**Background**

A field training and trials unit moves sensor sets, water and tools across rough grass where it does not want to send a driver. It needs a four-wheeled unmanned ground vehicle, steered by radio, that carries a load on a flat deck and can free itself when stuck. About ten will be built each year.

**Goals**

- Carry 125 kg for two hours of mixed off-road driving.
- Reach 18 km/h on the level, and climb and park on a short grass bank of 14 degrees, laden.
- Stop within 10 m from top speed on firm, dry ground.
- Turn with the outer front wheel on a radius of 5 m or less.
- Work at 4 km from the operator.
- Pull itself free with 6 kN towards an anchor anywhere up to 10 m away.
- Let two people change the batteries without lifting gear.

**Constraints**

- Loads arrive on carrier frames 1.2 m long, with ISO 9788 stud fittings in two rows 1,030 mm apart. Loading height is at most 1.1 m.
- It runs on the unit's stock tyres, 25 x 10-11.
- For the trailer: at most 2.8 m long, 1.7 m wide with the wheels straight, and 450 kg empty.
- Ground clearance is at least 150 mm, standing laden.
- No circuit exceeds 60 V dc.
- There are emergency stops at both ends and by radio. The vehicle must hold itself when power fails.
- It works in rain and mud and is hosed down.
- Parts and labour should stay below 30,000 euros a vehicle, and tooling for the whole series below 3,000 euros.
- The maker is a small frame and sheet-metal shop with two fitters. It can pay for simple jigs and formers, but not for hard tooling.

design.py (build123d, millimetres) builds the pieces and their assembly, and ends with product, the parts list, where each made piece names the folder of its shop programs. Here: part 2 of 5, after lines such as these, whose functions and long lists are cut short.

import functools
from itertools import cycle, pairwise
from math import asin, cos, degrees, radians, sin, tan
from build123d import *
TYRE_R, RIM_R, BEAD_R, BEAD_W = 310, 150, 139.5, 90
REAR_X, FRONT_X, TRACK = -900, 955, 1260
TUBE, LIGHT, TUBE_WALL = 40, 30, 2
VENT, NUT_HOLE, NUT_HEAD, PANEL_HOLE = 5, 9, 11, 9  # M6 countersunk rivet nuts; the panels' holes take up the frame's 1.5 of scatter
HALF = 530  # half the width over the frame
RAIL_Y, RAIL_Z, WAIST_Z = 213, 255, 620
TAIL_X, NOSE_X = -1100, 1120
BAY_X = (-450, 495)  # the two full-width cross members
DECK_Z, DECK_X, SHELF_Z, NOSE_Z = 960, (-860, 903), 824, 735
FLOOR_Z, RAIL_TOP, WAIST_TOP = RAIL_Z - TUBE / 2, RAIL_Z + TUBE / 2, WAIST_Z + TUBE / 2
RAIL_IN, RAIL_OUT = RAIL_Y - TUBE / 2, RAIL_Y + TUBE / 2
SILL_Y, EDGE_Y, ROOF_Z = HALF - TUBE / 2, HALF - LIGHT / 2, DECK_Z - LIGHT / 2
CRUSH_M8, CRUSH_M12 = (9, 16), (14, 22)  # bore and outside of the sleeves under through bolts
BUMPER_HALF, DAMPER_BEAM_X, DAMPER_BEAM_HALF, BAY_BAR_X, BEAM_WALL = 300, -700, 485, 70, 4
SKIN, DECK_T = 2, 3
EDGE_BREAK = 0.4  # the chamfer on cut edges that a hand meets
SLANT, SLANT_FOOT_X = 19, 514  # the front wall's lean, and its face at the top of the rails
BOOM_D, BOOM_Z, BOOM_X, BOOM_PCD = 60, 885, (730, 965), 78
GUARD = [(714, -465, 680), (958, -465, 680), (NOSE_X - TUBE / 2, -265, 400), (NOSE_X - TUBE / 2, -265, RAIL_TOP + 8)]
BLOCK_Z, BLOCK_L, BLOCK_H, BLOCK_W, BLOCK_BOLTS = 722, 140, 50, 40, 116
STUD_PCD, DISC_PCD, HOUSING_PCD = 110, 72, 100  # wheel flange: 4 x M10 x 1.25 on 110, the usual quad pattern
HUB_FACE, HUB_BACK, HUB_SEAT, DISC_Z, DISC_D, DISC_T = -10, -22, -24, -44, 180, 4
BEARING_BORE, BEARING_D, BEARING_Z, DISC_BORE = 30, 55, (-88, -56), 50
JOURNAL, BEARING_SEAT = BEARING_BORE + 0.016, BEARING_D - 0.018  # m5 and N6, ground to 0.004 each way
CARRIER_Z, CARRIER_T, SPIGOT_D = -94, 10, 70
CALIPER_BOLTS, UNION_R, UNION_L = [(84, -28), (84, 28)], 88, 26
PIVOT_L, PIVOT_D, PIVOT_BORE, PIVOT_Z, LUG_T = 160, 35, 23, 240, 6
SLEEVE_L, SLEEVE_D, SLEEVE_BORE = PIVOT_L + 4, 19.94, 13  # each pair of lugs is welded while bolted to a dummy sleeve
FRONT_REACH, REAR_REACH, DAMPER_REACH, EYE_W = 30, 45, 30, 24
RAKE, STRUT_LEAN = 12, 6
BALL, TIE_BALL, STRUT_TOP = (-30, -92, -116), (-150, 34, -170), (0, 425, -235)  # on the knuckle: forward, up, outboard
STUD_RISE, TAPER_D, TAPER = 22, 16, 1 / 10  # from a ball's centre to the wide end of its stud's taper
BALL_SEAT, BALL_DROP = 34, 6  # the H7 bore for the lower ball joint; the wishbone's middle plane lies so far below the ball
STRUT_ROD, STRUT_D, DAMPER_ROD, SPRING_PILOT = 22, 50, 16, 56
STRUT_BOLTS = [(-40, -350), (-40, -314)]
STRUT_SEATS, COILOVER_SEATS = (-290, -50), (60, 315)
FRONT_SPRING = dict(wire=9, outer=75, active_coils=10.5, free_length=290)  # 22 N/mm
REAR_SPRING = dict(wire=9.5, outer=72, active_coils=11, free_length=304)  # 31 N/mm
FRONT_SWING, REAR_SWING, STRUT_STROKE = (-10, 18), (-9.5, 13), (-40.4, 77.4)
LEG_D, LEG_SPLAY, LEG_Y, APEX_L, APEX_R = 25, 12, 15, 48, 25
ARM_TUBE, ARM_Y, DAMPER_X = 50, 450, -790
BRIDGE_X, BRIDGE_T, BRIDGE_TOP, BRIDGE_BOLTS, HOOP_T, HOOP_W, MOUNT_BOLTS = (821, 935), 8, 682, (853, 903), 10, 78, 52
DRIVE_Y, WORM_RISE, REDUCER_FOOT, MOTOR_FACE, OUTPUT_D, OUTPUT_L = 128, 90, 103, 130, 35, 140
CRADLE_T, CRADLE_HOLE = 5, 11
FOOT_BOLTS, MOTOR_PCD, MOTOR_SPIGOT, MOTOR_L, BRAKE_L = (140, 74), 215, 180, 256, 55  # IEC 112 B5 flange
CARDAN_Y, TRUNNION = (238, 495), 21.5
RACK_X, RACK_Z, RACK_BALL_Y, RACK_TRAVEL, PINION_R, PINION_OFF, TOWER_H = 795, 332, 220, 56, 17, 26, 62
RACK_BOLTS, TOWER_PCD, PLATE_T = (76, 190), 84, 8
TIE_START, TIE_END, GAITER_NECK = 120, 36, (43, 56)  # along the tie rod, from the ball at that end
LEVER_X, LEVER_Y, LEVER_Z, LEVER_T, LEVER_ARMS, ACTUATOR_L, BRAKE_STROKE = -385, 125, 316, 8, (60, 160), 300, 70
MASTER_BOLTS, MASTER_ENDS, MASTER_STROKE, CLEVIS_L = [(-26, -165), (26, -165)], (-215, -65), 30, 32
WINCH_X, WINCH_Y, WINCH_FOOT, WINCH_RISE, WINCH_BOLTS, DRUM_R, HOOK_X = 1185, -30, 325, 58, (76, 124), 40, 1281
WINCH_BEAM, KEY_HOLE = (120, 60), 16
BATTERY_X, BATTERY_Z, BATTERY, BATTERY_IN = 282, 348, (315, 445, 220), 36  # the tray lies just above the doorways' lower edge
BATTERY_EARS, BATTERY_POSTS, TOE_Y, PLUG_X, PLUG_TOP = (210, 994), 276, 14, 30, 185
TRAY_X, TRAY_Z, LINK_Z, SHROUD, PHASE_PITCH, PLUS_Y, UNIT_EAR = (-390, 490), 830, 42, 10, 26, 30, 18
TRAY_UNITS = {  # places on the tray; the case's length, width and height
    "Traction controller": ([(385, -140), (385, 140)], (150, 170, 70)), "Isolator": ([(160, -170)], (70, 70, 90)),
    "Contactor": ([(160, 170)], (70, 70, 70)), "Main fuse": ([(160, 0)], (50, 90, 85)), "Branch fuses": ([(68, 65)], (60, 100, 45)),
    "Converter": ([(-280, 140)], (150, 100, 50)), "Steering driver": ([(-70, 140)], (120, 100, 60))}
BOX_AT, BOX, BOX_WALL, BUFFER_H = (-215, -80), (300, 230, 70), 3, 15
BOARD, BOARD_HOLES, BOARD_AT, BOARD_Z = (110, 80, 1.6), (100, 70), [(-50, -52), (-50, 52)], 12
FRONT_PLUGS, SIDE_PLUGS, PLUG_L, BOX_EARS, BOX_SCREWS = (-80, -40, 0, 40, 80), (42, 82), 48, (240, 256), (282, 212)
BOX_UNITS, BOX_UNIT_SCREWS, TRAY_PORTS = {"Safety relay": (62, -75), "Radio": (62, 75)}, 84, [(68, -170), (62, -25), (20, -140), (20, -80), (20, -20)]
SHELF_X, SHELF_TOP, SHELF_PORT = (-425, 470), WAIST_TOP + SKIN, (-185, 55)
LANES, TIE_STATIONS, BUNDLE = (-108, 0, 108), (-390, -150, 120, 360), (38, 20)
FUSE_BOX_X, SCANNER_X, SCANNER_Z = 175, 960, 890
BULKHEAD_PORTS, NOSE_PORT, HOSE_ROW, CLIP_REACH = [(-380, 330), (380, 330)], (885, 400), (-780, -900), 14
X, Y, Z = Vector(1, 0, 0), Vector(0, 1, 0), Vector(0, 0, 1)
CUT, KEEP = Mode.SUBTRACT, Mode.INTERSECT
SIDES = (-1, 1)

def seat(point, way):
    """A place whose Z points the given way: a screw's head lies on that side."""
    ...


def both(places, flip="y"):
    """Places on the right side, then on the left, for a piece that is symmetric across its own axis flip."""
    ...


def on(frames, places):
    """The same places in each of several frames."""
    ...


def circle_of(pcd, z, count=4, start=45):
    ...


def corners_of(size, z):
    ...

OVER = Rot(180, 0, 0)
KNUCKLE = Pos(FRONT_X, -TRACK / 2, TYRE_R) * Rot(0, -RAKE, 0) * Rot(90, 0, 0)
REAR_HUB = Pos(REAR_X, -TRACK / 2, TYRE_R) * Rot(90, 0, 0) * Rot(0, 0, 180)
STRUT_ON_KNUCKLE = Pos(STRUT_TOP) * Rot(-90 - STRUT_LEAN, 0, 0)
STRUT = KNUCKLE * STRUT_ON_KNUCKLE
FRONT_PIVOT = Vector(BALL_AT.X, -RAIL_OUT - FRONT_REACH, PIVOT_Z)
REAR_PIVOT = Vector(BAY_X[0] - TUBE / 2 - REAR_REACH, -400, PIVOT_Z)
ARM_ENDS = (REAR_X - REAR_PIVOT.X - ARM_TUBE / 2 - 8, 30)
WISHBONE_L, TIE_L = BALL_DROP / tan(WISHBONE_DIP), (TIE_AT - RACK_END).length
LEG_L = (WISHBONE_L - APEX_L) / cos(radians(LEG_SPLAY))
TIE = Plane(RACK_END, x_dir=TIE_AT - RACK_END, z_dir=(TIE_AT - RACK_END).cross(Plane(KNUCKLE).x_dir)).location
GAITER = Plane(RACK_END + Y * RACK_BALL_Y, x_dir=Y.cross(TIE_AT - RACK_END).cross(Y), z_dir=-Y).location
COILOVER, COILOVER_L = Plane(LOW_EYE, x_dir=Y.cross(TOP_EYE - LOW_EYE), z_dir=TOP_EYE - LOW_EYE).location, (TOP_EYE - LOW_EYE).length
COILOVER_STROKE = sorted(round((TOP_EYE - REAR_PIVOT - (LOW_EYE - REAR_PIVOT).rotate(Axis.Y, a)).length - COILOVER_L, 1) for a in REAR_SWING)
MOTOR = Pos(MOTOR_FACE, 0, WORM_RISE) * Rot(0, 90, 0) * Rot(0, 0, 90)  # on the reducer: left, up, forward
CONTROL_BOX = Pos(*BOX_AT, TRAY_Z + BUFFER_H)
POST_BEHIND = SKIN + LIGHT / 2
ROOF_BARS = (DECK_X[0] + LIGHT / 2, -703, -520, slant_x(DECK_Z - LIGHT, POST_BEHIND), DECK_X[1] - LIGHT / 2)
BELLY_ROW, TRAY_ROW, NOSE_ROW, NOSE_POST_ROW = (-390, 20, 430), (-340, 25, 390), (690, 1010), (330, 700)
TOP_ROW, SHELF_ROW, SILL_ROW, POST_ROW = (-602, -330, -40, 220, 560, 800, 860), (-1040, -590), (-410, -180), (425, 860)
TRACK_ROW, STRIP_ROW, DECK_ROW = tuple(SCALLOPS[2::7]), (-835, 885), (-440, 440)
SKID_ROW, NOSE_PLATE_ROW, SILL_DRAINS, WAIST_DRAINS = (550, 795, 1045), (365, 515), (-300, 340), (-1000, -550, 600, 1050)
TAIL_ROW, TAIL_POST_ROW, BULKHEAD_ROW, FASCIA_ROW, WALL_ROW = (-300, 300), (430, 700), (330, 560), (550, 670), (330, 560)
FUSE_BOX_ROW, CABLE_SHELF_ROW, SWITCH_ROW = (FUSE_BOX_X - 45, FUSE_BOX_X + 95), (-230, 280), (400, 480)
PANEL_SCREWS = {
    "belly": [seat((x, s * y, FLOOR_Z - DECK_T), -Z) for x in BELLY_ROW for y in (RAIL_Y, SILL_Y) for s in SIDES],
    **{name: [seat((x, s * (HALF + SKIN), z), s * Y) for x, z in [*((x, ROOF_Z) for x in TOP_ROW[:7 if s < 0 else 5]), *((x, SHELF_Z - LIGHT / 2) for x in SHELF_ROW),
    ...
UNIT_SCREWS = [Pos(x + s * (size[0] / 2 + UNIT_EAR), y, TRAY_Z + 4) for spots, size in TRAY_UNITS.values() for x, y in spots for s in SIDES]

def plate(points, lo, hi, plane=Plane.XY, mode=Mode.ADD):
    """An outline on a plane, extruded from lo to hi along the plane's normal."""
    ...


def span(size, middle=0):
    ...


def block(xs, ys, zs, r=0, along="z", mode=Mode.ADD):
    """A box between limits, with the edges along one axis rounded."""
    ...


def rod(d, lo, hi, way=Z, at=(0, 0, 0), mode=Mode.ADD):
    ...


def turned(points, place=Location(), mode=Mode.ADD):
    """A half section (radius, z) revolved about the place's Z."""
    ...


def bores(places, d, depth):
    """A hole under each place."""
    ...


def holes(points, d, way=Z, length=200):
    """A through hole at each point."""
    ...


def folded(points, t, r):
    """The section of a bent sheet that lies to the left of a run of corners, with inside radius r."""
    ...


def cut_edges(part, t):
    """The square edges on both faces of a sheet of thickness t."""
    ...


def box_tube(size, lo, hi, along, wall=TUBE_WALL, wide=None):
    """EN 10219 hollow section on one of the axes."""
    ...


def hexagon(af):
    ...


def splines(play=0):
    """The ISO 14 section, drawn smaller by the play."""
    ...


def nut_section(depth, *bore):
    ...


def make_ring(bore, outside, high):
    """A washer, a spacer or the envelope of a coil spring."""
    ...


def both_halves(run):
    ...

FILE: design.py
def make_charging_socket():
    with BuildPart() as socket:
        turned([(0, -42), (9, -42), (9, -16), (11, -16), (11, 0), (16, 0), (16, 3), (14, 3), (14, 18, 2), (0, 18)])
    return socket.part


def make_winch_body():
    """Y along the drum; the gearing is on the right, the motor on the left."""
    out = HOOK_X - WINCH_X
    with BuildPart() as winch:
        for s in SIDES:
            block(span(100), span(28, s * WINCH_BOLTS[1] / 2), (-WINCH_RISE, 52), 10, "y")
            rod(12, -50, 50, Y, (s * 36, 0, 44))
            block((50, out - 12), span(5, s * 60), span(70, -6), 8, "y")
        turned([(0, 76), (50, 76), (50, 128, 12), (20, 128), (20, 146, 4), (0, 146)], Rot(90, 0, 0))
        turned([(0, 76), (42, 76), (42, 205, 10), (0, 205)], Rot(-90, 0, 0))
        rod(20.2, -70, 70, Y, mode=CUT)
        bores(on(corners_of(WINCH_BOLTS, -WINCH_RISE), OVER), 8, 20)
    return winch.part


def make_winch_fairlead():
    with BuildPart() as rollers:
        for s in SIDES:
            rod(18, -57.5, 57.5, Y, (72, 0, s * 18 - 6))
            rod(14, -30, 18, at=(62, s * 45, 0))
    return rollers.part


def make_winch_relay():
    with BuildPart() as relay:
        block(span(84), (-135, -50), (52, 78), 10, "y")
    return relay.part


def make_winch_drum():
    half = [(0, 69), (10, 69), (10, 47), (44, 47), (44, 44), (DRUM_R, 44)]
    with BuildPart() as drum:
        turned(both_halves(half), Rot(90, 0, 0))  # wound with rope
    return drum.part


def make_winch_hook():
    """It hangs from the rope's ferrule at the origin."""
    with BuildPart() as hook:
        plate([(-9, -14, 4), (-9, -45), (-24, -62, 14), (-24, -108, 22), (24, -108, 22), (24, -62, 3), (13, -62, 3), (13, -94, 3), (-13, -94, 3), (-13, -68, 6), (9, -48), (9, -14, 4)], -5, 5, Plane.YZ)
        rod(13, -24, 0)
    return hook.part


def make_pull_strap():
    with BuildPart() as strap:
        block(span(14), span(19), (-112, -92), 3, "y")
        block(span(10), span(19), (-110, -94), mode=CUT)
        plate([(-5, -111), (5, -111), (12, -150), (10, -215), (24, -320), (2, -322), (-12, -215), (-10, -150)], -1, 1, Plane.XZ)
    return strap.part


def make_winch_switch():
    """X points forward from the nose post."""
    with BuildPart() as switch:
        block((0, 4), span(30), span(100), 6, "x")
        block((4, 44), span(38), span(56), 6, "y")
        holes([(0, 0, s * 40) for s in SIDES], 6.6, X)
    return switch.part


def make_winch_switch_knob():
    with BuildPart() as knob:
        turned([(0, 19), (9, 19), (9, 26), (15, 26), (15, 46, 9), (0, 46)], Pos(16, 0, 12) * Rot(90, 0, 0))
    return knob.part


def make_winch_switch_key():
    with BuildPart() as key:
        plate([(26, 4), (32, 8), (52, -24), (66, -62, 4), (42, -66, 4), (46, -26)], 19, 24, Plane.XZ)
    return key.part


# ======== Frame: each tube lies on an axis, and is measured along it as the vehicle is

def nut_seats(size, points, ways):
    """Countersunk holes for rivet nuts, in the walls that face the given ways."""
    for point in points:
        for way in ways:
            turned(nut_section(5, (0, -5), (0, 0)), seat(Vector(point) + way * (size / 2), way), CUT)


def frame_tube(size, lo, hi, along, **rows):
    """A tube with rows of rivet nut seats: fore=, aft=, top=, under= and sides= give their stations."""
    faces = dict(fore=[X], aft=[-X], top=[Z], under=[-Z], sides=[Y, -Y])
    box_tube(size, lo, hi, along)
    for face, row in rows.items():
        nut_seats(size, [dict(x=X, y=Y, z=Z)[along] * k for k in row], faces[face])


def drains(size, points, down=-Z):
    """Holes in a tube's underside: they vent it for welding, take the cavity wax after coating, and let water out."""
    bores([seat(Vector(p) + down * (size / 2), down) for p in points], VENT, 5)


def make_main_rail():
    with BuildPart() as rail:
        frame_tube(TUBE, TAIL_X + TUBE, NOSE_X - TUBE, "x", under=BELLY_ROW + SKID_ROW)
    return rail.part


def make_waist_rail():
    with BuildPart() as rail:
        frame_tube(TUBE, TAIL_X + TUBE, NOSE_X - TUBE, "x", sides=TRAY_ROW + NOSE_ROW, top=CABLE_SHELF_ROW)
        holes([(x, 0) for x in BRIDGE_BOLTS], CRUSH_M8[1] + 0.25)
        drains(TUBE, [(x, 0) for x in WAIST_DRAINS])
    return rail.part


def make_sill():
    with BuildPart() as sill:
        frame_tube(TUBE, BAY_X[0] - TUBE / 2, BAY_X[1] + TUBE / 2, "x", under=BELLY_ROW)
        nut_seats(TUBE, [(x, 0, 3) for x in SILL_ROW], [Y, -Y])
        drains(TUBE, [(x, 0) for x in SILL_DRAINS])
    return sill.part


def make_rail_tie():
    with BuildPart() as tie:
        frame_tube(TUBE, -RAIL_IN, RAIL_IN, "y")
        drains(TUBE, [(0, 0)])
    return tie.part


def make_outrigger():
    with BuildPart() as outrigger:
        frame_tube(TUBE, *span(HALF - TUBE - RAIL_OUT), "y")
        drains(TUBE, [(0, 0)])
    return outrigger.part


def make_tail_post():
    with BuildPart() as post:
        frame_tube(TUBE, FLOOR_Z, SHELF_Z - LIGHT, "z", aft=TAIL_POST_ROW)
        drains(TUBE, [(0, 0, FLOOR_Z + 13)], -X)
    return post.part


def make_nose_post():
    with BuildPart() as post:
        frame_tube(TUBE, RAIL_TOP, NOSE_Z, "z", fore=FASCIA_ROW + SWITCH_ROW, aft=NOSE_PLATE_ROW, sides=NOSE_POST_ROW)
    return post.part


def make_bay_post():
    with BuildPart() as post:
        frame_tube(TUBE, RAIL_TOP, WAIST_TOP - TUBE, "z")
        holes([(0, 0, RAIL_TOP + 20)], VENT, X)
    return post.part


def make_door_post():
    with BuildPart() as post:
        frame_tube(TUBE, RAIL_TOP, DECK_Z - LIGHT, "z", fore=BULKHEAD_ROW, sides=POST_ROW)
    return post.part


def make_bumper_beam():
    with BuildPart() as beam:
        frame_tube(TUBE, -BUMPER_HALF, BUMPER_HALF, "y")
        holes([(0, s * GUARD[-1][1]) for s in SIDES], CRUSH_M12[1] + 0.25)
    return beam.part


def make_damper_beam():
    with BuildPart() as beam:
        box_tube(TUBE, -DAMPER_BEAM_HALF, DAMPER_BEAM_HALF, "y", BEAM_WALL)
    return beam.part


def make_top_rail():
    with BuildPart() as rail:
        frame_tube(LIGHT, *DECK_X, "x", sides=TOP_ROW + FUSE_BOX_ROW, top=TRACK_ROW + STRIP_ROW)
    return rail.part


def make_roof_bar():
    with BuildPart() as bar:
        frame_tube(LIGHT, *span(2 * (HALF - LIGHT)), "y", aft=TAIL_ROW, top=DECK_ROW)
    return bar.part


def make_bay_bar():
    with BuildPart() as bar:
        box_tube(LIGHT, *span(2 * (HALF - LIGHT)), "y", wide=2 * LIGHT)
        drains(LIGHT, [(0, 0)])
    return bar.part


def make_shelf_rail():
    with BuildPart() as rail:
        frame_tube(LIGHT, TAIL_X + SKIN, BAY_X[0] - TUBE / 2, "x", sides=SHELF_ROW)
    return rail.part


def make_short_post():
    with BuildPart() as post:
        frame_tube(LIGHT, SHELF_Z, DECK_Z - LIGHT, "z")
        holes([(0, 0, SHELF_Z + 20)], VENT, X)
    return post.part


def make_slant_post():
    """Z runs up the wall from the guard block's middle."""
    middle = BLOCK_Z + POST_BEHIND * sin(radians(SLANT))
    with BuildPart() as post:
        frame_tube(LIGHT, -600, 300, "z", fore=[(z - BLOCK_Z) / cos(radians(SLANT)) for z in WALL_ROW])
        holes([(0, 0, s * BLOCK_BOLTS / 2) for s in SIDES], CRUSH_M8[1] + 0.25, X)
        for z, keep in ((RAIL_TOP, Keep.TOP), (DECK_Z - LIGHT, Keep.BOTTOM)):
            split(bisect_by=Plane(Rot(0, -SLANT, 0) * Pos(0, 0, z - middle)), keep=keep)
    return post.part


def make_rail_sleeve():
    return make_ring(*CRUSH_M8, TUBE)


def make_post_sleeve():
    return make_ring(*CRUSH_M8, LIGHT)


def make_bumper_sleeve():
    return make_ring(*CRUSH_M12, TUBE)


def make_lug(reach, drop, hole, back=((0, 16),)):
    """X stands off the tube that it is welded to; the hole lies drop below the tube's middle."""
    r = 1.45 * hole
    with BuildPart() as lug:
        plate([(0, -16), (reach + r, -drop * 1.45 - r, r - 2), (reach + r, -drop * 1.3 + r, r - 2), *back], *span(LUG_T))
        holes([(reach, -drop)], hole)
    return lug.part


def make_wishbone_lug():
    return make_lug(FRONT_REACH, RAIL_Z - PIVOT_Z, 12.5)


def make_arm_lug():
    """A finger lies over the outrigger."""
    top = TUBE / 2
    return make_lug(REAR_REACH, RAIL_Z - PIVOT_Z, 12.5, [(6, top + 16, 10), (6 - TUBE, top + 7, 3), (6 - TUBE, top), (0, top)])


def make_damper_lug():
    return make_lug(DAMPER_REACH, 0, 10.5)


def make_drive_cradle(as_cut=False):
    floor = TYRE_R - REDUCER_FOOT - CRADLE_T
    with BuildPart() as cradle:
        plate(folded([(-RAIL_IN, RAIL_TOP - 10), (-RAIL_IN, floor), (RAIL_IN, floor), (RAIL_IN, RAIL_TOP - 10)], CRADLE_T, 6), *span(190), Plane.YZ)
        bores(on(both(Pos(0, -DRIVE_Y, 0)), corners_of(FOOT_BOLTS, floor + CRADLE_T)), CRADLE_HOLE, CRADLE_T)
        block(span(100), span(130), span(20, floor), 25, mode=CUT)  # drain
        if not as_cut:
            chamfer(cut_edges(cradle.part, CRADLE_T), EDGE_BREAK)
    return cradle.part


def make_battery_tray():
    """A channel from door to door, in which each module slides out on its own side."""
    half = BATTERY[0] / 2 + 2 + SKIN
    with BuildPart() as tray:
        plate(folded([(-half, 24), (-half, -SKIN), (half, -SKIN), (half, 24)], SKIN, 3), *span(2 * SILL_Y + LIGHT), Plane.XZ)
        for s in SIDES:
            block(span(BATTERY_POSTS - 50), span(BATTERY[1] - 50, s * (BATTERY_IN + BATTERY[1] / 2)), span(10), 30, mode=CUT)
        bores(corners_of(BATTERY_EARS, 0), 10.5, SKIN)
    return tray.part


def make_battery_keeper():
    """The toe of each module wedges under one of its wings."""
    with BuildPart() as keeper:
        plate(folded([(-TOE_Y - 18, 18), (-TOE_Y, 0), (TOE_Y, 0), (TOE_Y + 18, 18)], DECK_T, 4), *span(BATTERY_POSTS), Plane.YZ)
    return keeper.part


def make_battery_post():
    with BuildPart() as post:
        frame_tube(LIGHT, RAIL_TOP, BATTERY_Z - SKIN, "z")
        holes([(0, 0, RAIL_TOP + 10)], VENT, X)
    return post.part


def make_rack_plate():
    with BuildPart() as base:
        block(span(110), span(2 * RAIL_Y), (0, PLATE_T), 5)
        for long, y in ((130, 0), (60, -155), (60, 155)):
            block(span(54), span(long, y), (0, PLATE_T), 15, mode=CUT)
        bores(corners_of(RACK_BOLTS, PLATE_T), 8, PLATE_T)  # M8
    return base.part


def brake_posts():
    return [(0, 0), (LEVER_ARMS[1], -ACTUATOR_L)]


def make_brake_plate():
    with BuildPart() as base:
        block((-22, LEVER_ARMS[1] + 22), span(2 * RAIL_Y, -LEVER_Y), (0, PLATE_T), 5)
        for ys in ((-ACTUATOR_L, MASTER_BOLTS[0][1] - 22), (MASTER_BOLTS[0][1] + 22, 55)):
            block((18, LEVER_ARMS[1] - 18), ys, (0, PLATE_T), 15, mode=CUT)
        holes(brake_posts(), 12.3)
        holes([(LEVER_ARMS[0] + x, y) for x, y in MASTER_BOLTS], 8)  # M8
    return base.part


def winch_beam_holes():
    """On the beam's underside, for the quad winch foot of 124 x 76."""
    wide, high = WINCH_BEAM
    return on([Pos(WINCH_X - NOSE_X - wide / 2, WINCH_Y, -high / 2) * OVER], corners_of(WINCH_BOLTS, 0))


def make_winch_beam():
    """Its origin is its own middle."""
    wide, high = WINCH_BEAM
    with BuildPart() as beam:
        box_tube(high, -RAIL_OUT, RAIL_OUT, "y", BEAM_WALL, wide)
        bores(winch_beam_holes(), 9, high)
        with Locations(winch_beam_holes()):
            CounterSinkHole(KEY_HOLE / 2, KEY_HOLE / 2 + EDGE_BREAK, BEAM_WALL, 90)  # screws and key come in from below
    return beam.part


def make_boom_tube():
    with BuildPart() as boom:
        rod(BOOM_D, *BOOM_X, X)
        rod(BOOM_D - 2 * TUBE_WALL, *BOOM_X, X, mode=CUT)
    return boom.part


def make_boom_hanger():
    with BuildPart() as hanger:
        plate([(-40, -40, 4), (40, -40, 4), (40, DECK_Z - 6 - BOOM_Z, 4), (-40, DECK_Z - 6 - BOOM_Z, 4)], *span(DECK_T))
        Hole(BOOM_D / 2 + 0.2)
    return hanger.part


def make_boom_flange():
    with BuildPart() as flange:
        block(span(BOOM_D + 24), span(BOOM_D + 24), (0, LUG_T), 5)
        Hole(20)
        bores(circle_of(BOOM_PCD, LUG_T), 6.6, LUG_T)
    return flange.part


def make_bridge_beam():
    end = -STRUT.position.Y + HOOP_W / 2
    half = [(RAIL_OUT + 20, WAIST_TOP, 100), (end - 14, WAIST_TOP + 12, 8), (end, BRIDGE_TOP, 1)]
    with BuildPart() as beam:
        plate(half + [(-y, z, r) for y, z, r in half[::-1]], *span(BRIDGE_T))
    return beam.part


def make_bridge_foot():
    inset = (BRIDGE_T - HOOP_T) / 2
    with BuildPart() as foot:
        block((BRIDGE_X[0] + inset, BRIDGE_X[1] - inset), span(TUBE - 4), (0, PLATE_T))
        holes([(x, 0) for x in BRIDGE_BOLTS], 9)
    return foot.part


def make_strut_hoop():
    """Its origin is the strut's top pivot; its top lies square to the rake."""
    (back, front), foot = (x - STRUT.position.X for x in BRIDGE_X), BRIDGE_TOP - STRUT.position.Z
    top = lambda x: 8 / cos(radians(RAKE)) + x * tan(radians(RAKE))
    with BuildPart() as hoop:
        plate(folded([(back, foot), (back, top(back)), (front, top(front)), (front, foot)], HOOP_T, 2 * HOOP_T), *span(HOOP_W), Plane.XZ)
        bores([Rot(0, -RAKE, 0) * Pos(0, 0, 9 + HOOP_T)], 34, HOOP_T + 2)
        bores([Rot(0, -RAKE, 0) * Pos(0, s * MOUNT_BOLTS / 2, 9 + HOOP_T) for s in SIDES], 6.6, HOOP_T + 2)
    return hoop.part


# ======== Wheel ends

def make_hub():
    r, pilot, (inner, outer) = JOURNAL / 2, DISC_BORE / 2 - 0.2, BEARING_Z
    with BuildPart() as hub:
        turned([(0, inner + 0.5), (r - 1, inner + 0.5), (r, inner + 2.5), (r, outer), (20, outer), (20, DISC_Z + 0.5), (pilot, DISC_Z + 0.5), (pilot, DISC_Z + DISC_T), (45, DISC_Z + DISC_T), (45, HUB_BACK),
                (67, HUB_BACK), (68, HUB_BACK + 1), (68, HUB_FACE - 1), (67, HUB_FACE), (29.9, HUB_FACE), (29.9, -1), (28.9, 0), (22, 0), (21, -1), (21, HUB_SEAT), (0, HUB_SEAT)])
        plate(splines(), inner, HUB_SEAT, mode=CUT)
        bores(circle_of(STUD_PCD, HUB_FACE, start=0), 10, HUB_FACE - HUB_BACK)
        bores(circle_of(DISC_PCD, DISC_Z + DISC_T + 15), 8, 15)  # M8
    return hub.part


def make_bearing_housing():
    r, groove, (inner, outer), flange, spigot = BEARING_SEAT / 2, BEARING_D / 2 + 1.5, BEARING_Z, CARRIER_Z + CARRIER_T, SPIGOT_D / 2 - 0.2
    with BuildPart() as housing:
        turned([(r + 1, CARRIER_Z), (spigot - 1, CARRIER_Z), (spigot, CARRIER_Z + 1), (spigot, flange), (60, flange), (60, flange + 11), (59, flange + 12), (36, flange + 12), (36, outer + 3), (35, outer + 4),
                (r - 3.5, outer + 4), (r - 3.5, outer), (r, outer), (r, inner), (groove, inner), (groove, inner - 2.15), (r, inner - 2.15), (r, CARRIER_Z + 1)])  # DIN 472 groove
        bores(circle_of(HOUSING_PCD, flange + 12), 10, 12)  # M10
    return housing.part


def make_bearing_ring(outer):
    (lo, hi), middle = BEARING_Z, sum(BEARING_Z) / 2
    fit, gap = (BEARING_D / 2, 0.05) if outer else (BEARING_BORE / 2, 0)
    with BuildPart() as ring:  # two rows of balls run on either side of the step
        turned([(fit, lo, 1.5), (fit, hi, 1.5), (22 + gap, hi), (22 + gap, middle + 5 - gap), (20 + gap, middle + 5 - gap), (20 + gap, middle - 5 + gap), (22 + gap, middle - 5 + gap), (22 + gap, lo)])
    return ring.part


def make_carrier_plate():
    with BuildPart() as carrier:
        plate([(-62, -72, 3), (45, -72, 20), (100, -42, 14), (100, 42, 14), (50, 66, 20), (32, 104, 6), (-32, 104, 6), (-62, 72, 4)], *span(CARRIER_T))
        block((UNION_R - 13, 120), span(26), span(CARRIER_T), 12, mode=CUT)  # for the hose union
        Hole(SPIGOT_D / 2)
        holes([p.position for p in circle_of(HOUSING_PCD, 0)], 11)
        holes(CALIPER_BOLTS, 11)
    return carrier.part


def make_brake_disc(stock=0):
    """stock is left on each face for grinding."""
    with BuildPart() as disc:
        rod(DISC_D, -stock, DISC_T + stock)
        Hole(DISC_BORE / 2)
        holes([p.position for p in circle_of(DISC_PCD, 0)], 8.6)
        holes([p.position for p in circle_of(DISC_D - 28, 0, 12)], 8)
    return disc.part


def make_caliper():
    back = CARRIER_Z + CARRIER_T
    with BuildPart() as caliper:
        block((63, 115), span(84), (back, DISC_Z + 17), 10)
        rod(222, back, 0, mode=KEEP)
        rod(DISC_D + 5, DISC_Z - 0.4, DISC_Z + DISC_T + 0.4, mode=CUT)
        bores([Pos(*p, back + 18) for p in CALIPER_BOLTS], 10, 18)
        plate(hexagon(14), back - 20, back, Plane((UNION_R, 0, 0)))  # M10 x 1 hose union
        rod(10, back - UNION_L, back, at=(UNION_R, 0, 0))
    return caliper.part


def make_wheel_stud():
    with BuildPart() as stud:
        turned([(0, -4), (8, -4), (8, 0), (5.02, 0), (5.02, 11), (5, 12), (5, 30), (4.4, 31), (0, 31)])  # its knurl is 10.4 over the tips
    return stud.part


def make_wheel_nut():
    with BuildPart() as nut:
        turned([(0, 0), (10.5, 0), (10.5, 1.5), (7, 4), (0, 4)])
        plate(hexagon(15), 0, 12)
        Hole(5)
    return nut.part


def make_hub_cap():
    with BuildPart() as cap:
        turned([(19, -8), (20.5, -8), (21.4, -6), (21.4, -4), (21, -3), (21, 0), (23, 0), (23, 20, 12), (0, 20), (0, 18), (19, 18, 10)])
    return cap.part


# ======== Suspension

def make_pivot_tube():
    r, bore, end = PIVOT_D / 2, PIVOT_BORE / 2, PIVOT_L / 2
    with BuildPart() as tube:
        turned(both_halves([(bore, end - 1), (bore + 0.5, end), (r - 1, end), (r, end - 1)]))
    return tube.part


def make_pivot_sleeve():
    r, end = SLEEVE_D / 2, SLEEVE_L / 2
    with BuildPart() as sleeve:
        turned(both_halves([(SLEEVE_BORE / 2, end), (r - 0.5, end), (r, end - 1)]))
    return sleeve.part


def make_pivot_bush():
    with BuildPart() as bush:
        turned([(10.02, -20), (PIVOT_BORE / 2, -20), (PIVOT_BORE / 2, 0), (15, 0), (15, 1.5), (10.02, 1.5)])  # as pressed in; it is sold 0.15 over
    return bush.part


def leg_notch():
    """The way that the pivot tube crosses a wishbone's leg."""
    return Y.rotate(Axis.Z, LEG_SPLAY)


def make_wishbone_leg():
    with BuildPart() as leg:
        rod(LEG_D, 0, LEG_L - 6, X)
        rod(LEG_D - 6, 0, LEG_L, X, mode=CUT)
        holes([(LEG_L, 0)], PIVOT_D + 0.2, leg_notch())
    return leg.part


def make_wishbone_apex():
    """Its origin is the ball joint's seat."""
    lean = LEG_Y * tan(radians(LEG_SPLAY))
    with BuildPart() as apex:
        plate(both_halves([(APEX_R, APEX_R - 2, APEX_R - 2), (lean - APEX_L, 2 * LEG_Y, 2), (-lean - APEX_L, 0)]), *span(LEG_D))
        Hole(BALL_SEAT / 2)
    return apex.part


def taper_r(depth):
    """The radius of a ball stud's seat, so far from its wide end."""
    return (TAPER_D - TAPER * depth) / 2


def taper_seat(at):
    """Through a plate of the knuckle, with the wide end below."""
    lo, hi = span(CARRIER_T)
    turned([(0, lo), (taper_r(0), lo), (taper_r(CARRIER_T), hi), (0, hi)], Pos(at), CUT)


def make_ball_stud():
    seated, end = CARRIER_T - 1.5, STUD_RISE + 30
    with BuildPart() as stud:
        Sphere(12)
        turned([(0, 0), (7, 0), (7, 13), (taper_r(-2), STUD_RISE - 2), (taper_r(seated), STUD_RISE + seated), (6, STUD_RISE + seated), (6, end), (0, end)])
        plate(hexagon(6), end - 6, end, mode=CUT)  # a key holds it while the nut is run on
    return stud.part


def make_axial_stud():
    with BuildPart() as stud:
        Sphere(12)
        turned([(0, 0), (6.5, 0), (6.5, STUD_RISE), (6, STUD_RISE), (6, STUD_RISE + 26), (0, STUD_RISE + 26)])
        plate(hexagon(19), STUD_RISE - 6, STUD_RISE)
    return stud.part


def make_press_socket():
    """Pressed into the wishbone from below up to its flange, with a DIN 471 groove above."""
    r, (lo, hi) = BALL_SEAT / 2 + 0.025, span(LEG_D, -BALL_DROP)
    with BuildPart() as socket:
        turned([(0, lo - 2.5), (r + 2.5, lo - 2.5, 1), (r + 2.5, lo), (r, lo), (r, hi), (16.15, hi), (16.15, hi + 1.6), (r - 0.2, hi + 1.6), (r - 0.7, hi + 4), (14.5, hi + 4), (10.5, 5), (0, 5)])
        Sphere(12.05, mode=CUT)
    return socket.part


def make_ball_socket(reach, in_line=False):
    """Its shank screws into a tie rod that begins at reach."""
    with BuildPart() as socket:
        turned([(0, -18), (18, -18, 6), (18, 5, 2), (0, 5)], Rot(0, -90 * in_line, 0))
        rod(14, 0, reach - 14, X)
        rod(12, 0, reach + 18, X)
        Sphere(12.05, rotation=(0, -90 * in_line, 0), mode=CUT)
    return socket.part


def stud_seat(ball):
    """Where a ball's stud goes through its plate."""
    return ball[0], CARRIER_Z - ball[2]


def make_knuckle_ear():
    """Y runs inboard from the carrier plate, as on the steering arm."""
    _, out = stud_seat(BALL)
    with BuildPart() as ear:
        plate([(-28, 0), (28, 0), (19, out + 20, 16), (-19, out + 20, 16)], *span(CARRIER_T))
        taper_seat((0, out))
    return ear.part


def make_steering_arm_right():
    u, out = stud_seat(TIE_BALL)
    with BuildPart() as arm:
        plate([(-62, 0), (40, 0), (40, 18, 10), (u - 12, out + 26, 17), (u - 28, out - 8, 17)], *span(CARRIER_T))
        taper_seat((u, out))
    return arm.part


def make_steering_arm_left():
    return mirror(make_steering_arm_right(), Plane.XZ)


def make_strut_web():
    """X runs inboard from the carrier plate, Y up from the hub."""
    foot = TIE_BALL[1] + STUD_RISE + CARRIER_T
    bolts = [(STRUT_ON_KNUCKLE * Pos(0, y, z)).position for y, z in STRUT_BOLTS]
    with BuildPart() as web:
        plate([(0, foot), (77, foot, 14), (84, 132, 14), (48, 132, 20), (0, 98)], *span(CARRIER_T))
        holes([(CARRIER_Z - p.Z, p.Y) for p in bolts], 10.5)
    return web.part


def damper_bore(piston, stroke, rod_d):
    """The room in which a piston 14 long, with its top at piston, can run; its ends are the stops."""
    rod(rod_d + 16.2, piston - 14 + stroke[0], piston + stroke[1], mode=CUT)
    rod(rod_d + 0.1, piston, piston + 300, mode=CUT)


STRUT_ENDS, STRUT_PISTON = (-440, -160), -335  # the piston runs 175 below the rod's guide


def make_strut_body():
    seat_z, r, pilot, (foot, mouth) = STRUT_SEATS[0], STRUT_D / 2, SPRING_PILOT / 2, STRUT_ENDS
    with BuildPart() as body:
        turned([(0, foot), (r, foot, 6), (r, seat_z - 5), (40, seat_z - 5), (40, seat_z), (pilot, seat_z), (pilot, seat_z + 10), (r, seat_z + 12), (r, mouth, 3), (0, mouth)])
        for s in SIDES:
            block(span(5, s * (CARRIER_T + 5) / 2), (-55, -15), (-362, seat_z - 5), 6, "x")
        holes([(0, y, z) for y, z in STRUT_BOLTS], 10.5, X)
        damper_bore(STRUT_PISTON, (-STRUT_STROKE[1], -STRUT_STROKE[0]), STRUT_ROD)
    return body.part


def make_strut_rod():
    r = STRUT_ROD / 2
    with BuildPart() as piston:
        turned([(0, STRUT_PISTON - 14), (r + 8, STRUT_PISTON - 14), (r + 8, STRUT_PISTON), (r, STRUT_PISTON), (r, -32), (6, -32), (6, 32), (0, 32)])
    return piston.part


def make_front_spring():
    return make_ring(FRONT_SPRING["outer"] - 2 * FRONT_SPRING["wire"], FRONT_SPRING["outer"], STRUT_SEATS[1] - STRUT_SEATS[0])


def make_rear_spring():
    return make_ring(REAR_SPRING["outer"] - 2 * REAR_SPRING["wire"], REAR_SPRING["outer"], COILOVER_SEATS[1] - COILOVER_SEATS[0])


def make_bump_stop(rod_d, length):
    """It takes the last 20 mm of the stroke."""
    with BuildPart() as stop:
        turned([(rod_d / 2, 0), *((rod_d / 2 + wall, -length * k / 6) for k, wall in enumerate((11, 12, 8, 11, 7, 10, 5))), (rod_d / 2, -length)])
    return stop.part


def make_spring_cap():
    seat_z, bore, pilot = STRUT_SEATS[1], STRUT_ROD / 2 + 0.25, SPRING_PILOT / 2
    with BuildPart() as cap:
        turned([(bore, seat_z - 6), (pilot - 1, seat_z - 6), (pilot, seat_z - 5), (pilot, seat_z), (39, seat_z), (39, seat_z + 8), (20, -24), (10, -20), (10, -14), (6.1, -14), (6.1, -32), (bore, -32)])
    return cap.part


def make_top_mount():
    with BuildPart() as mount:
        with BuildSketch():
            SlotOverall(MOUNT_BOLTS + 14, 20, rotation=90)
        extrude(amount=8)
        rod(42, -8, 8)
        Sphere(15.05, mode=CUT)
        holes([(0, s * MOUNT_BOLTS / 2) for s in SIDES], 6)
    return mount.part


def make_top_mount_ball():
    with BuildPart() as ball:
        Sphere(15)
        rod(18, -14, 16)
        Hole(6.03)
    return ball.part


def make_trailing_arm():
    """Its origin is the pivot."""
    with BuildPart() as arm:
        box_tube(ARM_TUBE, *ARM_ENDS, "x", 3)
        holes([(0, 0)], PIVOT_D + 0.2, Y)
        nut_seats(ARM_TUBE, [(x - REAR_PIVOT.X, 0) for x in HOSE_ROW], [Y, -Y])
    return arm.part


def make_arm_stub():
    with BuildPart() as stub:
        box_tube(ARM_TUBE, 0, TRACK / 2 + CARRIER_Z - ARM_Y - ARM_TUBE / 2, "z", 3)
        drains(ARM_TUBE, [(0, 0, 30)], -Y)
    return stub.part


def make_arm_gusset():
    with BuildPart() as gusset:
        plate([(-8, 0), (-200, 0), (-200, 10, 4), (-10, 95, 4), (0, 95), (0, 8)], *span(LUG_T))
    return gusset.part


def make_damper_body():
    seat_z = COILOVER_SEATS[0]
    with BuildPart() as body:
        rod(28, *span(EYE_W - 0.7), Y)
        turned([(0, 8), (10, 8), (10, 28), (25, 36), (25, seat_z + 25), (21, seat_z + 28), (21, 225, 3), (0, 225)])
        holes([(0, 0)], 10.1, Y)
        damper_bore(150, COILOVER_STROKE, DAMPER_ROD)
    return body.part


def make_preload_nut():
    with BuildPart() as nut:
        rod(70, -11, 0)
        Hole(25)
        with PolarLocations(35, 4):
            Box(5, 6, 30, mode=CUT)
    return nut.part


def make_damper_rod():
    seat_z, eye = COILOVER_SEATS[1], (0, 0, COILOVER_L)
    with BuildPart() as piston:
        rod(28, *span(EYE_W - 0.7), Y, eye)
        turned([(0, 136), (16, 136), (16, 150), (DAMPER_ROD / 2, 150), (DAMPER_ROD / 2, seat_z - 6), (25, seat_z - 6), (25, seat_z), (37, seat_z), (37, seat_z + 5), (10, seat_z + 12), (10, COILOVER_L - 8), (0, COILOVER_L - 8)])
        holes([eye], 10.1, Y)
    return piston.part


# ======== Traction

def keyway(place, length, wide):
    with BuildSketch(Plane(place)) as way:
        SlotOverall(length, wide)
    extrude(way.sketch, wide, mode=CUT)


MOTOR_KEY, SHAFT_KEY = (Plane((0, y, z), x_dir=Z, z_dir=Y).location for y, z in ((10, -30), (OUTPUT_D / 2 - 5, DRIVE_Y - CARDAN_Y[0])))
WORM = [(18, -210), (18, -72), (22, -72), (22, -22), (20, -22)]  # radius, and height from the motor's face
MOTOR_GLANDS = [(PHASE_PITCH * k, 115, 200) for k in (-1, 0, 1)]


def make_reducer_case():
    worm, boss = Pos(0, 0, WORM_RISE) * Rot(0, 90, 0), OUTPUT_L / 2 - 4
    with BuildPart() as case:
        turned(both_halves([(25.05, boss), (32, boss), (32, 55), (WORM_RISE + 5, 55, 10)]), Rot(90, 0, 0))
        block(span(FOOT_BOLTS[0] + 30), span(FOOT_BOLTS[1] + 26), (-REDUCER_FOOT, 13 - WORM_RISE), 8)
        turned([(0, -103), (45, -103, 6), (45, 100), (70, MOTOR_FACE - 16), (125, MOTOR_FACE - 16), (125, MOTOR_FACE), (MOTOR_SPIGOT / 2 + 0.02, MOTOR_FACE), (MOTOR_SPIGOT / 2 + 0.02, MOTOR_FACE - 5), (0, MOTOR_FACE - 5)], worm)
        for x in (-72, -24, 24, 72):
            block(span(5, x), span(100), (20, WORM_RISE + 50), 8, "x")
        rod(14, WORM_RISE + 35, WORM_RISE + 60)  # breather
        rod(2 * WORM_RISE - 30, -20.1, 20.1, Y, mode=CUT)
        turned([(0, WORM[0][1] - 0.1), *((r + 0.05, z + (0.1 if k > 2 else -0.1)) for k, (r, z) in enumerate(WORM)), (20.05, 0), (0, 0)], MOTOR, CUT)
        bores(on([MOTOR], circle_of(MOTOR_PCD, 0)), 13.5, 16)
        bores(on(corners_of(FOOT_BOLTS, -REDUCER_FOOT), OVER), 10, 20)
    return case.part


def make_reducer_worm():
    with BuildPart() as worm:
        turned([(0, WORM[0][1]), *WORM, (20, -6), (14.01, -6), (14.01, -64), (0, -64)])
        block(span(8.02), (0, 17.3), (-62, 0), mode=CUT)
    return worm.part


def make_reducer_wheel():
    with BuildPart() as wheel:
        turned(both_halves([(OUTPUT_D / 2 + 0.01, OUTPUT_L / 2), (25, OUTPUT_L / 2), (25, 20), (WORM_RISE - 19, 20, 4)]))
        block(span(10.02), (0, OUTPUT_D / 2 + 3.3), span(OUTPUT_L), mode=CUT)
    return wheel.part


def make_motor_stator():
    with BuildPart() as stator:
        turned([(15.05, -4), (MOTOR_SPIGOT / 2, -4), (MOTOR_SPIGOT / 2, 0), (125, 0), (125, 14), (78, 14), (91, 46), (91, MOTOR_L, 16), (15.05, MOTOR_L), (15.05, 205.1), (55.4, 205.1), (55.4, 74.9), (15.05, 74.9)])
        with BuildSketch(Plane.XY.offset(55)), PolarLocations(97, 24):
            Rectangle(18, 4)
        extrude(amount=MOTOR_L - 80)
        block(span(92), (80, 127), (85, 180), 6, "y")  # terminal box
        for at in MOTOR_GLANDS:
            rod(17, -22, 0, at=at)
        bores(circle_of(MOTOR_PCD, 14), 13.5, 14)
    return stator.part

def make_motor_rotor():
    end = MOTOR_L + BRAKE_L
    with BuildPart() as rotor:
        turned([(0, -60), (13, -60), (14, -59), (14, -4), (15, -4), (15, 75), (55, 75), (55, 205), (15, 205), (15, end - 6), (6, end - 6), (6, end + 12), (0, end + 12)])
        keyway(MOTOR_KEY, 50, 8)
    return rotor.part


def make_parking_brake():
    """The hand release points along X, toward the wheel arch."""
    pivot = (0, 0, 28)  # the lever latches when pulled; it is drawn in one with the brake
    with BuildPart() as brake:
        turned([(15.3, 0), (75, 0), (75, 9), (64, 9), (64, 19), (75, 19), (75, BRAKE_L, 4), (15.3, BRAKE_L)])
        plate(folded([(-10, -81), (90, -81), (90, 81), (-10, 81)], 4, 55), *span(16, pivot[2]))
        for s in SIDES:
            rod(10, 70, 84, s * Y, pivot)
        rod(10, 88, 250, X, pivot)
        turned([(0, 235), (10, 235), (14, 270, 8), (0, 270)], seat(pivot, X))
    return brake.part


def make_encoder(high):
    with BuildPart() as encoder:
        turned([(10, 0), (29, 0), (29, high, 3), (0, high), (0, high - 5), (10, high - 5)])
    return encoder.part


def yoke(centre, toward, pin):
    """The fork of a universal joint at z = centre; its shaft leaves toward +Z or -Z, and its eyes lie along pin."""
    rod(56, *sorted((centre + toward * 25, centre + toward * 36)))
    face = Plane((0, 0, centre), x_dir=Z * toward, z_dir=pin)
    for s in SIDES:
        plate([(-12, -12, 11), (30, -12), (30, 12), (-12, 12, 11)], *span(7, s * TRUNNION), face)
    holes([(0, 0, centre)], 12.1, pin)


def make_inner_yoke():
    r, (far, near) = OUTPUT_D / 2, span(OUTPUT_L, DRIVE_Y - CARDAN_Y[0])
    with BuildPart() as fork:
        yoke(0, -1, X)
        turned([(0, -30), (r + 5, -30), (r + 5, near), (r, near), (r, far - 0.1), (r - 1, far - 0.1), (r - 1, far - 1.7), (r, far - 1.7), (r, far - 5), (r - 1, far - 6), (0, far - 6)])
        keyway(SHAFT_KEY, 100, 10)
    return fork.part


def make_outer_yoke():
    at = TRACK / 2 - CARDAN_Y[1]
    with BuildPart() as fork:
        yoke(0, 1, X)
        rod(40, 30, at + BEARING_Z[0])
        plate(splines(0.1), 30, at + HUB_SEAT - 3)
        rod(16, 30, at + 2)
    return fork.part


def make_joint_cross():
    with BuildPart() as cross:
        block(span(18), span(18), span(18))
        for way in (X, Y):
            rod(15, -17.9, 17.9, way)
            rod(12, -25, 25, way)
    return cross.part


def make_shaft_sleeve():
    with BuildPart() as sleeve:
        yoke(0, 1, Y)
        turned([(0, 30), (16, 30), (16, 140), *((19 - 3 * (k % 2), 144 + 6 * k) for k in range(7)), (0, 180)])  # with its boot
        plate(hexagon(20.1), 80, 180, mode=CUT)
    return sleeve.part


def make_shaft_slider():
    with BuildPart() as slider:
        yoke(0, -1, Y)
        plate(hexagon(20), -175, -30)
    return slider.part


# ======== Steering and service brake

def make_rack_housing():
    foot, tower = RAIL_TOP + PLATE_T - RACK_Z, (-PINION_OFF, 0, 0)
    with BuildPart() as housing:
        turned(both_halves([(11.05, 140), (19, 140), (20, 139), (20, 124), (23, 124)]), Rot(90, 0, 0))
        turned([(0, -32), (28, -32, 4), (28, TOWER_H - 8), (50, TOWER_H - 8), (50, TOWER_H), (0, TOWER_H)], Pos(tower))
        for s in SIDES:
            block(span(100), span(30, s * RACK_BOLTS[1] / 2), (foot, foot + 10), 6)
            block(span(36), span(30, s * RACK_BOLTS[1] / 2), (foot, -12))
        rod(22.1, -140, 140, Y, mode=CUT)
        block((0, 16.2), span(116 + 2 * RACK_TRAVEL), span(10.2), mode=CUT)
        rod(35, -14.1, 14.1, at=tower, mode=CUT)
        rod(18.1, -27, TOWER_H, at=tower, mode=CUT)
        bores(corners_of(RACK_BOLTS, foot + 10), 9, 10)
        bores(on([Pos(tower)], circle_of(TOWER_PCD, TOWER_H)), 6.6, 8)
    return housing.part


def make_rack_gaiter():
    """Z runs outboard from the rack's middle; one band clamps it on the housing, and one on the inner joint's shank, which its outer end follows."""
    folds, (neck, end) = [(28 - 4 * (k % 2), 146 + 7 * k) for k in range(13)], GAITER_NECK
    last, shank = folds[-1][1], GAITER.inverse() * TIE * Rot(0, 90, 0)
    with BuildPart() as gaiter:
        turned([(0, 124), (23, 124), (23, 139), *((r + 2, z) for r, z in folds), (29, last + 2), (0, last + 2)])
        turned([(0, 5), (22, 5), (22, 21), (9.5, neck), (9.5, end), (0, end)], shank)
        rod(48, 128, 135)  # the bands are drawn in one with it
        add(shank * Pos(0, 0, (neck + end) / 2) * Cylinder(10.5, 7, mode=Mode.PRIVATE))
        turned([(0, 124), (18.9, 124), (18.9, 140), *folds, (0, last)], mode=CUT)
        turned([(0, 5), (20, 5), (20, 20), (6.8, neck - 1), (6.8, end), (0, end)], shank, CUT)
    return gaiter.part


def make_rack_bar():
    end = RACK_BALL_Y - STUD_RISE
    with BuildPart() as bar:
        rod(22, -end, end, Y)
        block((-12, PINION_R + 0.5 - PINION_OFF), span(160), span(24), mode=CUT)  # the toothed length
        block((0, 16), span(116), span(10))  # guide rib and lock stops
        bores([seat((0, s * end, 0), s * Y) for s in SIDES], 12, 30)
    return bar.part


def make_rack_pinion():
    with BuildPart() as pinion:
        rod(2 * PINION_R, -14, 14)
        rod(18, -26, TOWER_H + 66)
        block((0, 11.5), span(6), (TOWER_H + 14, TOWER_H + 60))
    return pinion.part


def make_steering_motor():
    with BuildPart() as motor:
        rod(100, 0, 12)
        block(span(96), (-48, 70), (12, 78), 16)
        turned([(0, 40), (30, 40), (30, 60), (45, 60), (45, 70), (40, 70), (40, 225, 8), (0, 225)], Pos(0, 40, 45) * Rot(0, 90, 0))
        rod(30.1, 0, 78, mode=CUT)
        rod(62, 32.9, 57.1, mode=CUT)
        bores(circle_of(TOWER_PCD, 11), 6, 11)
    return motor.part


def make_steering_output():
    with BuildPart() as output:
        turned([(9.01, 4), (15, 4), (15, 33), (30, 33), (30, 57), (15, 57), (15, 77), (6, 77), (6, 98), (0, 98), (0, 70), (9.01, 70)])
        block((0, 11.8), span(6.02), (0, 68), mode=CUT)
    return output.part


def make_tie_rod():
    with BuildPart() as tie:
        plate(hexagon(19), TIE_START, TIE_L - TIE_END, Plane.YZ)
        bores([seat((TIE_START, 0, 0), -X), seat((TIE_L - TIE_END, 0, 0), X)], 12, 24)  # M12 x 1.25
    return tie.part


def make_brake_post():
    top = LEVER_Z - RAIL_TOP + LEVER_T / 2 + 0.2
    with BuildPart() as post:
        turned([(0, 1), (5.5, 1), (6, 1.5), (6, PLATE_T), (10, PLATE_T), (10, top - LEVER_T - 0.4), (4.97, top - LEVER_T - 0.4), (4.97, top), (4, top), (4, top + 1.05), (4.97, top + 1.05), (4.97, top + 3.5), (4.47, top + 4), (0, top + 4)])
    return post.part


def make_brake_lever():
    with BuildPart() as lever:
        block((-15, LEVER_ARMS[1] + 15), span(28), span(LEVER_T), 13)
        holes([(0, 0), (LEVER_ARMS[1], 0)], 10)
        with BuildSketch(), Locations((LEVER_ARMS[0] + 3.5, 0)):
            SlotOverall(19, 10.2)
        extrude(amount=LEVER_T, both=True, mode=CUT)
    return lever.part


def clevis():
    block(span(20), (-CLEVIS_L, 10), span(20), 5)
    block(span(20), (8 - CLEVIS_L, 10), span(LEVER_T + 0.6), mode=CUT)
    holes([(0, 0)], 10)


def make_clevis_pin():
    with BuildPart() as pin:
        turned([(0, -14), (4.95, -14), (4.95, -11.25), (4, -11.25), (4, -10.2), (4.95, -10.2), (4.95, 10), (7.5, 10), (7.5, 13), (0, 13)])
    return pin.part


def make_actuator_case():
    gears, nose = 50 - ACTUATOR_L, -CLEVIS_L - BRAKE_STROKE - 4
    with BuildPart() as case:
        rod(36, gears, nose, Y)
        rod(38, gears, gears + 90, Y, (40, 0, 0))
        block((-21, 62), (18 - ACTUATOR_L, gears), span(42), 16, "y")
        block(span(22), (-11 - ACTUATOR_L, 25 - ACTUATOR_L), span(LEVER_T), 6)
        holes([(0, -ACTUATOR_L)], 10)
        rod(20.1, -140, nose, Y, mode=CUT)
        rod(26.2, -150 - BRAKE_STROKE, -140, Y, mode=CUT)
    return case.part


def make_actuator_rod():
    with BuildPart() as ram:
        clevis()
        rod(20, -140, -CLEVIS_L, Y)
        rod(26, -150, -140, Y)
    return ram.part


def make_master_cylinder():
    foot = RAIL_TOP + PLATE_T - LEVER_Z
    with BuildPart() as master:
        rod(32, *MASTER_ENDS, Y)
        block(span(72), span(24, MASTER_BOLTS[0][1]), (foot, foot + 10), 6)
        block(span(24), span(24, MASTER_BOLTS[0][1]), (foot, 0))
        for y in (-90, -135):  # a reservoir for each circuit
            turned([(0, 0), (9, 0), (9, 22), (19, 26), (19, 62), (21, 62), (21, 72, 2), (0, 72)], Pos(0, y, 0))
        rod(19.1, -165 - MASTER_STROKE, -80, Y, mode=CUT)
        rod(10.1, -80, MASTER_ENDS[1], Y, mode=CUT)
        bores([Pos(*p, foot + 10) for p in MASTER_BOLTS], 9, 10)
    return master.part


def make_master_piston():
    with BuildPart() as piston:
        clevis()
        rod(10, -160, -CLEVIS_L, Y)
        for y in (-80, -150):  # the second piston floats on a spring; both are drawn on one rod
            rod(19, y - 15, y, Y)
    return piston.part


# ======== Electrics

def make_electronics_tray():
    half = RAIL_OUT + DECK_T
    with BuildPart() as tray:
        plate(folded([(half, WAIST_Z - 14), (half, TRAY_Z), (-half, TRAY_Z), (-half, WAIST_Z - 14)], DECK_T, 4), *TRAY_X, Plane.YZ)
        for a, b in pairwise(TRAY_ROW):
            block((a + 30, b - 30), span(600), (WAIST_TOP + 25, TRAY_Z - 45), 25, "y", CUT)
        bores(PANEL_SCREWS["tray right"] + PANEL_SCREWS["tray left"], PANEL_HOLE, DECK_T)
        bores(UNIT_SCREWS, 8.7, 10)  # for clinch nuts
        bores(on([CONTROL_BOX], corners_of(BOX_EARS, -BUFFER_H)), 6.6, DECK_T)
        bores([Pos(*p, TRAY_Z) for p in TRAY_PORTS], 32, DECK_T)
    return tray.part


def make_cable_shelf():
    with BuildPart() as shelf:
        block(SHELF_X, span(2 * RAIL_OUT - 8), (WAIST_TOP, SHELF_TOP), 10)
        with BuildSketch(Plane.XY.offset(WAIST_TOP)), Locations([(x, y + s * (BUNDLE[0] / 2 + 1.5)) for x in TIE_STATIONS for y in LANES for s in SIDES]):
            SlotOverall(10, 3)
        extrude(amount=SKIN, mode=CUT)
        bores(PANEL_SCREWS["shelf"], PANEL_HOLE, SKIN)
        bores([Pos(*SHELF_PORT, SHELF_TOP)], 32, SKIN)
    return shelf.part


def make_battery():
    """Its origin is the tray's middle; it slides out along -Y."""
    long, wide, high = BATTERY
    middle, ear = -BATTERY_IN - wide / 2, -BATTERY_EARS[1] / 2
    with BuildPart() as battery:
        block(span(140), span(wide + 62, middle), span(14, 95), 20)  # a handle at each end
        block(span(116), span(wide + 42, middle), span(14, 95), 10, mode=CUT)
        block(span(long - 6), span(wide - 6, middle), (0, high - 30), 10)
        block(span(long), span(wide, middle), (high - 30, high), 12)
        plate([(-BATTERY_IN - 5, 0), (-TOE_Y - 4, 0), (-TOE_Y - 4, 4), (-TOE_Y - 14, 14), (-BATTERY_IN - 5, 14)], *span(BATTERY_EARS[0] + 40), Plane.YZ)  # toe
        block(span(BATTERY_EARS[0] + 40), (ear - 14, ear + 30), (0, 4), 6)
        bores(corners_of(BATTERY_EARS, 4), 9, 4)
        for s in SIDES:
            block(span(26, s * PLUG_X), (ear - 13, ear + 25), (PLUG_TOP - 55, PLUG_TOP), 5, "y")  # touch-proof angled plugs
    return battery.part


def eared_case(name, r=6):
    """The case of a unit on the tray, with a screw ear at each end; it gives the case's height."""
    long, wide, high = TRAY_UNITS[name][1]
    block(span(long), span(wide), (0, high), r)
    block(span(long + 2 * UNIT_EAR + 18), span(24), (0, 4), 6)
    holes([(s * (long / 2 + UNIT_EAR), 0) for s in SIDES], 7)
    return high


def make_traction_controller():
    with BuildPart() as controller:
        top = eared_case("Traction controller", 10)
        with BuildSketch(Plane.XY.offset(top)), GridLocations(18, 54, 8, 3):
            Rectangle(6, 44)
        extrude(amount=18)
        long, wide, _ = TRAY_UNITS["Traction controller"][1]
        for k in (-1, 0, 1):  # shrouded terminals: the phases in front, plus behind, minus on each side
            rod(22, 0, long / 2 + SHROUD, X, (0, k * PHASE_PITCH, LINK_Z))
        for s in SIDES:
            rod(28, 0, long / 2 + SHROUD, -X, (0, s * PLUS_Y, LINK_Z))
            rod(28, 0, wide / 2 + SHROUD, s * Y, (0, 0, LINK_Z))
    return controller.part


def make_isolator():
    with BuildPart() as isolator:
        top = eared_case("Isolator", 10)
        rod(56, 0, 47, -Y, (0, 0, top / 2))  # the knob faces the right door
        block(span(14), (-69, -47), span(60, top / 2), 5, "y")
    return isolator.part


def make_contactor():
    with BuildPart() as contactor:
        top = eared_case("Contactor", 16)
        block(span(44), span(44), (top, top + 20), 5)
    return contactor.part


def make_main_fuse():
    with BuildPart() as fuse:
        top = eared_case("Main fuse")
        block(span(34), span(70), (top, top + 14), 6)
    return fuse.part


def make_branch_fuses():
    with BuildPart() as fuses:
        top = eared_case("Branch fuses")
        block(span(46), span(86), (top, top + 6), 4)
    return fuses.part


def make_finned_unit(name):
    with BuildPart() as unit:
        top = eared_case(name)
        with BuildSketch(Plane.XY.offset(top)), GridLocations(1, 14, 1, 7):
            Rectangle(100, 4)
        extrude(amount=10)
    return unit.part


def make_fuse_box():
    """Y = 0 is the left top rail's inner face."""
    with BuildPart() as fuses:
        block(span(230, FUSE_BOX_X), (-45, 0), (DECK_Z - 100, DECK_Z - LIGHT - 2), 6, "y")
        block((FUSE_BOX_ROW[0] - 14, FUSE_BOX_ROW[1] + 14), (-4, 0), (DECK_Z - 50, DECK_Z - 4), 5, "y")
        for k in (-70, 0, 70):
            rod(16, -51, -45, Y, (FUSE_BOX_X + k, 0, DECK_Z - 60))
        holes([(x, 0, ROOF_Z) for x in FUSE_BOX_ROW], 7, Y)
    return fuses.part


BOARD_SCREWS = on([Pos(*p, BOARD_Z) for p in BOARD_AT], corners_of(BOARD_HOLES, BOARD[2]))
BOARD_SCREWS += [Pos(x + s * BOX_UNIT_SCREWS / 2, y, BOARD_Z + BOARD[2]) for x, y in BOX_UNITS.values() for s in SIDES]
PLUG_SEATS = [seat((BOX[0] / 2, y, 40), X) for y in FRONT_PLUGS] + [seat((x, -BOX[1] / 2, 40), -Y) for x in SIDE_PLUGS]


def make_control_box():
    long, wide, high = BOX
    with BuildPart() as box:
        block(span(long), span(wide), (0, high), 9)
        block(span(long - 2 * BOX_WALL), span(wide - 2 * BOX_WALL), (BOX_WALL, high), 6, mode=CUT)
        for p in corners_of(BOX_SCREWS, 0):
            rod(14, 0, high, at=p.position)
        for s in SIDES:
            block(span(24, s * BOX_EARS[0] / 2), span(BOX_EARS[1] + 22), (0, BOX_WALL), 6)
        for p in BOARD_SCREWS:
            rod(7, 0, BOARD_Z, at=(p.position.X, p.position.Y))
        bores(BOARD_SCREWS, 3, 10)
        bores(corners_of(BOX_SCREWS, high), 4, 12)
        bores(corners_of(BOX_EARS, BOX_WALL), 6.6, BOX_WALL)
        bores(PLUG_SEATS, 20.4, BOX_WALL)
    return box.part


def make_control_box_lid():
    with BuildPart() as lid:
        block(span(BOX[0]), span(BOX[1]), (0, 4), 9)
        bores(corners_of(BOX_SCREWS, 4), 4.5, 4)
    return lid.part


def make_panel_socket():
    with BuildPart() as socket:
        rod(20, -9, 18)
        plate(hexagon(24), 0, 4)
        Hole(7)
    return socket.part


def make_harness_plug():
    with BuildPart() as plug:
        turned([(10, 7), (13.5, 7, 1), (13.5, 24, 1), (11, 24), (11, 40), (9, PLUG_L), (7, PLUG_L), (7, 18), (10, 18)])
    return plug.part


def make_rubber_mount():
    with BuildPart() as mount:
        turned([(0, -12), (3, -12), (3, 0), (10, 0), (10, BUFFER_H), (3, BUFFER_H), (3, BUFFER_H - 8), (0, BUFFER_H - 8)])
    return mount.part


def make_board():
    with BuildPart() as board:
        block(span(BOARD[0]), span(BOARD[1]), (0, BOARD[2]))
        bores(corners_of(BOARD_HOLES, BOARD[2]), 3.2, BOARD[2])
    return board.part


def make_drive_board():
    return make_board()


def make_sensor_board():
    return make_board()


def make_box_unit(high):
    with BuildPart() as unit:
        block(span(BOX_UNIT_SCREWS - 12), span(45), (0, high), 3)
        block(span(BOX_UNIT_SCREWS + 10), span(14), (0, BOARD[2]), 3)
        holes([(s * BOX_UNIT_SCREWS / 2, 0) for s in SIDES], 3.4)
    return unit.part


# ======== Assembly

def placed(piece, places):
    return [piece.located(p) for p in places]


def shelf_or_roof_bars():
    return [*(Pos(x, 0, ROOF_Z) for x in ROOF_BARS), Pos(TAIL_X + LIGHT / 2, 0, SHELF_Z - LIGHT / 2)]


if __name__ == "__main__":
    HERE = Location()
    TAIL_POST_X, NOSE_POST_X = TAIL_X + TUBE / 2, NOSE_X - TUBE / 2
    HUBS = both(KNUCKLE) + both(REAR_HUB)  # front right, front left, rear right, rear left
    PIVOTS = both(seat(FRONT_PIVOT, -X)) + both(seat(REAR_PIVOT, -Y))
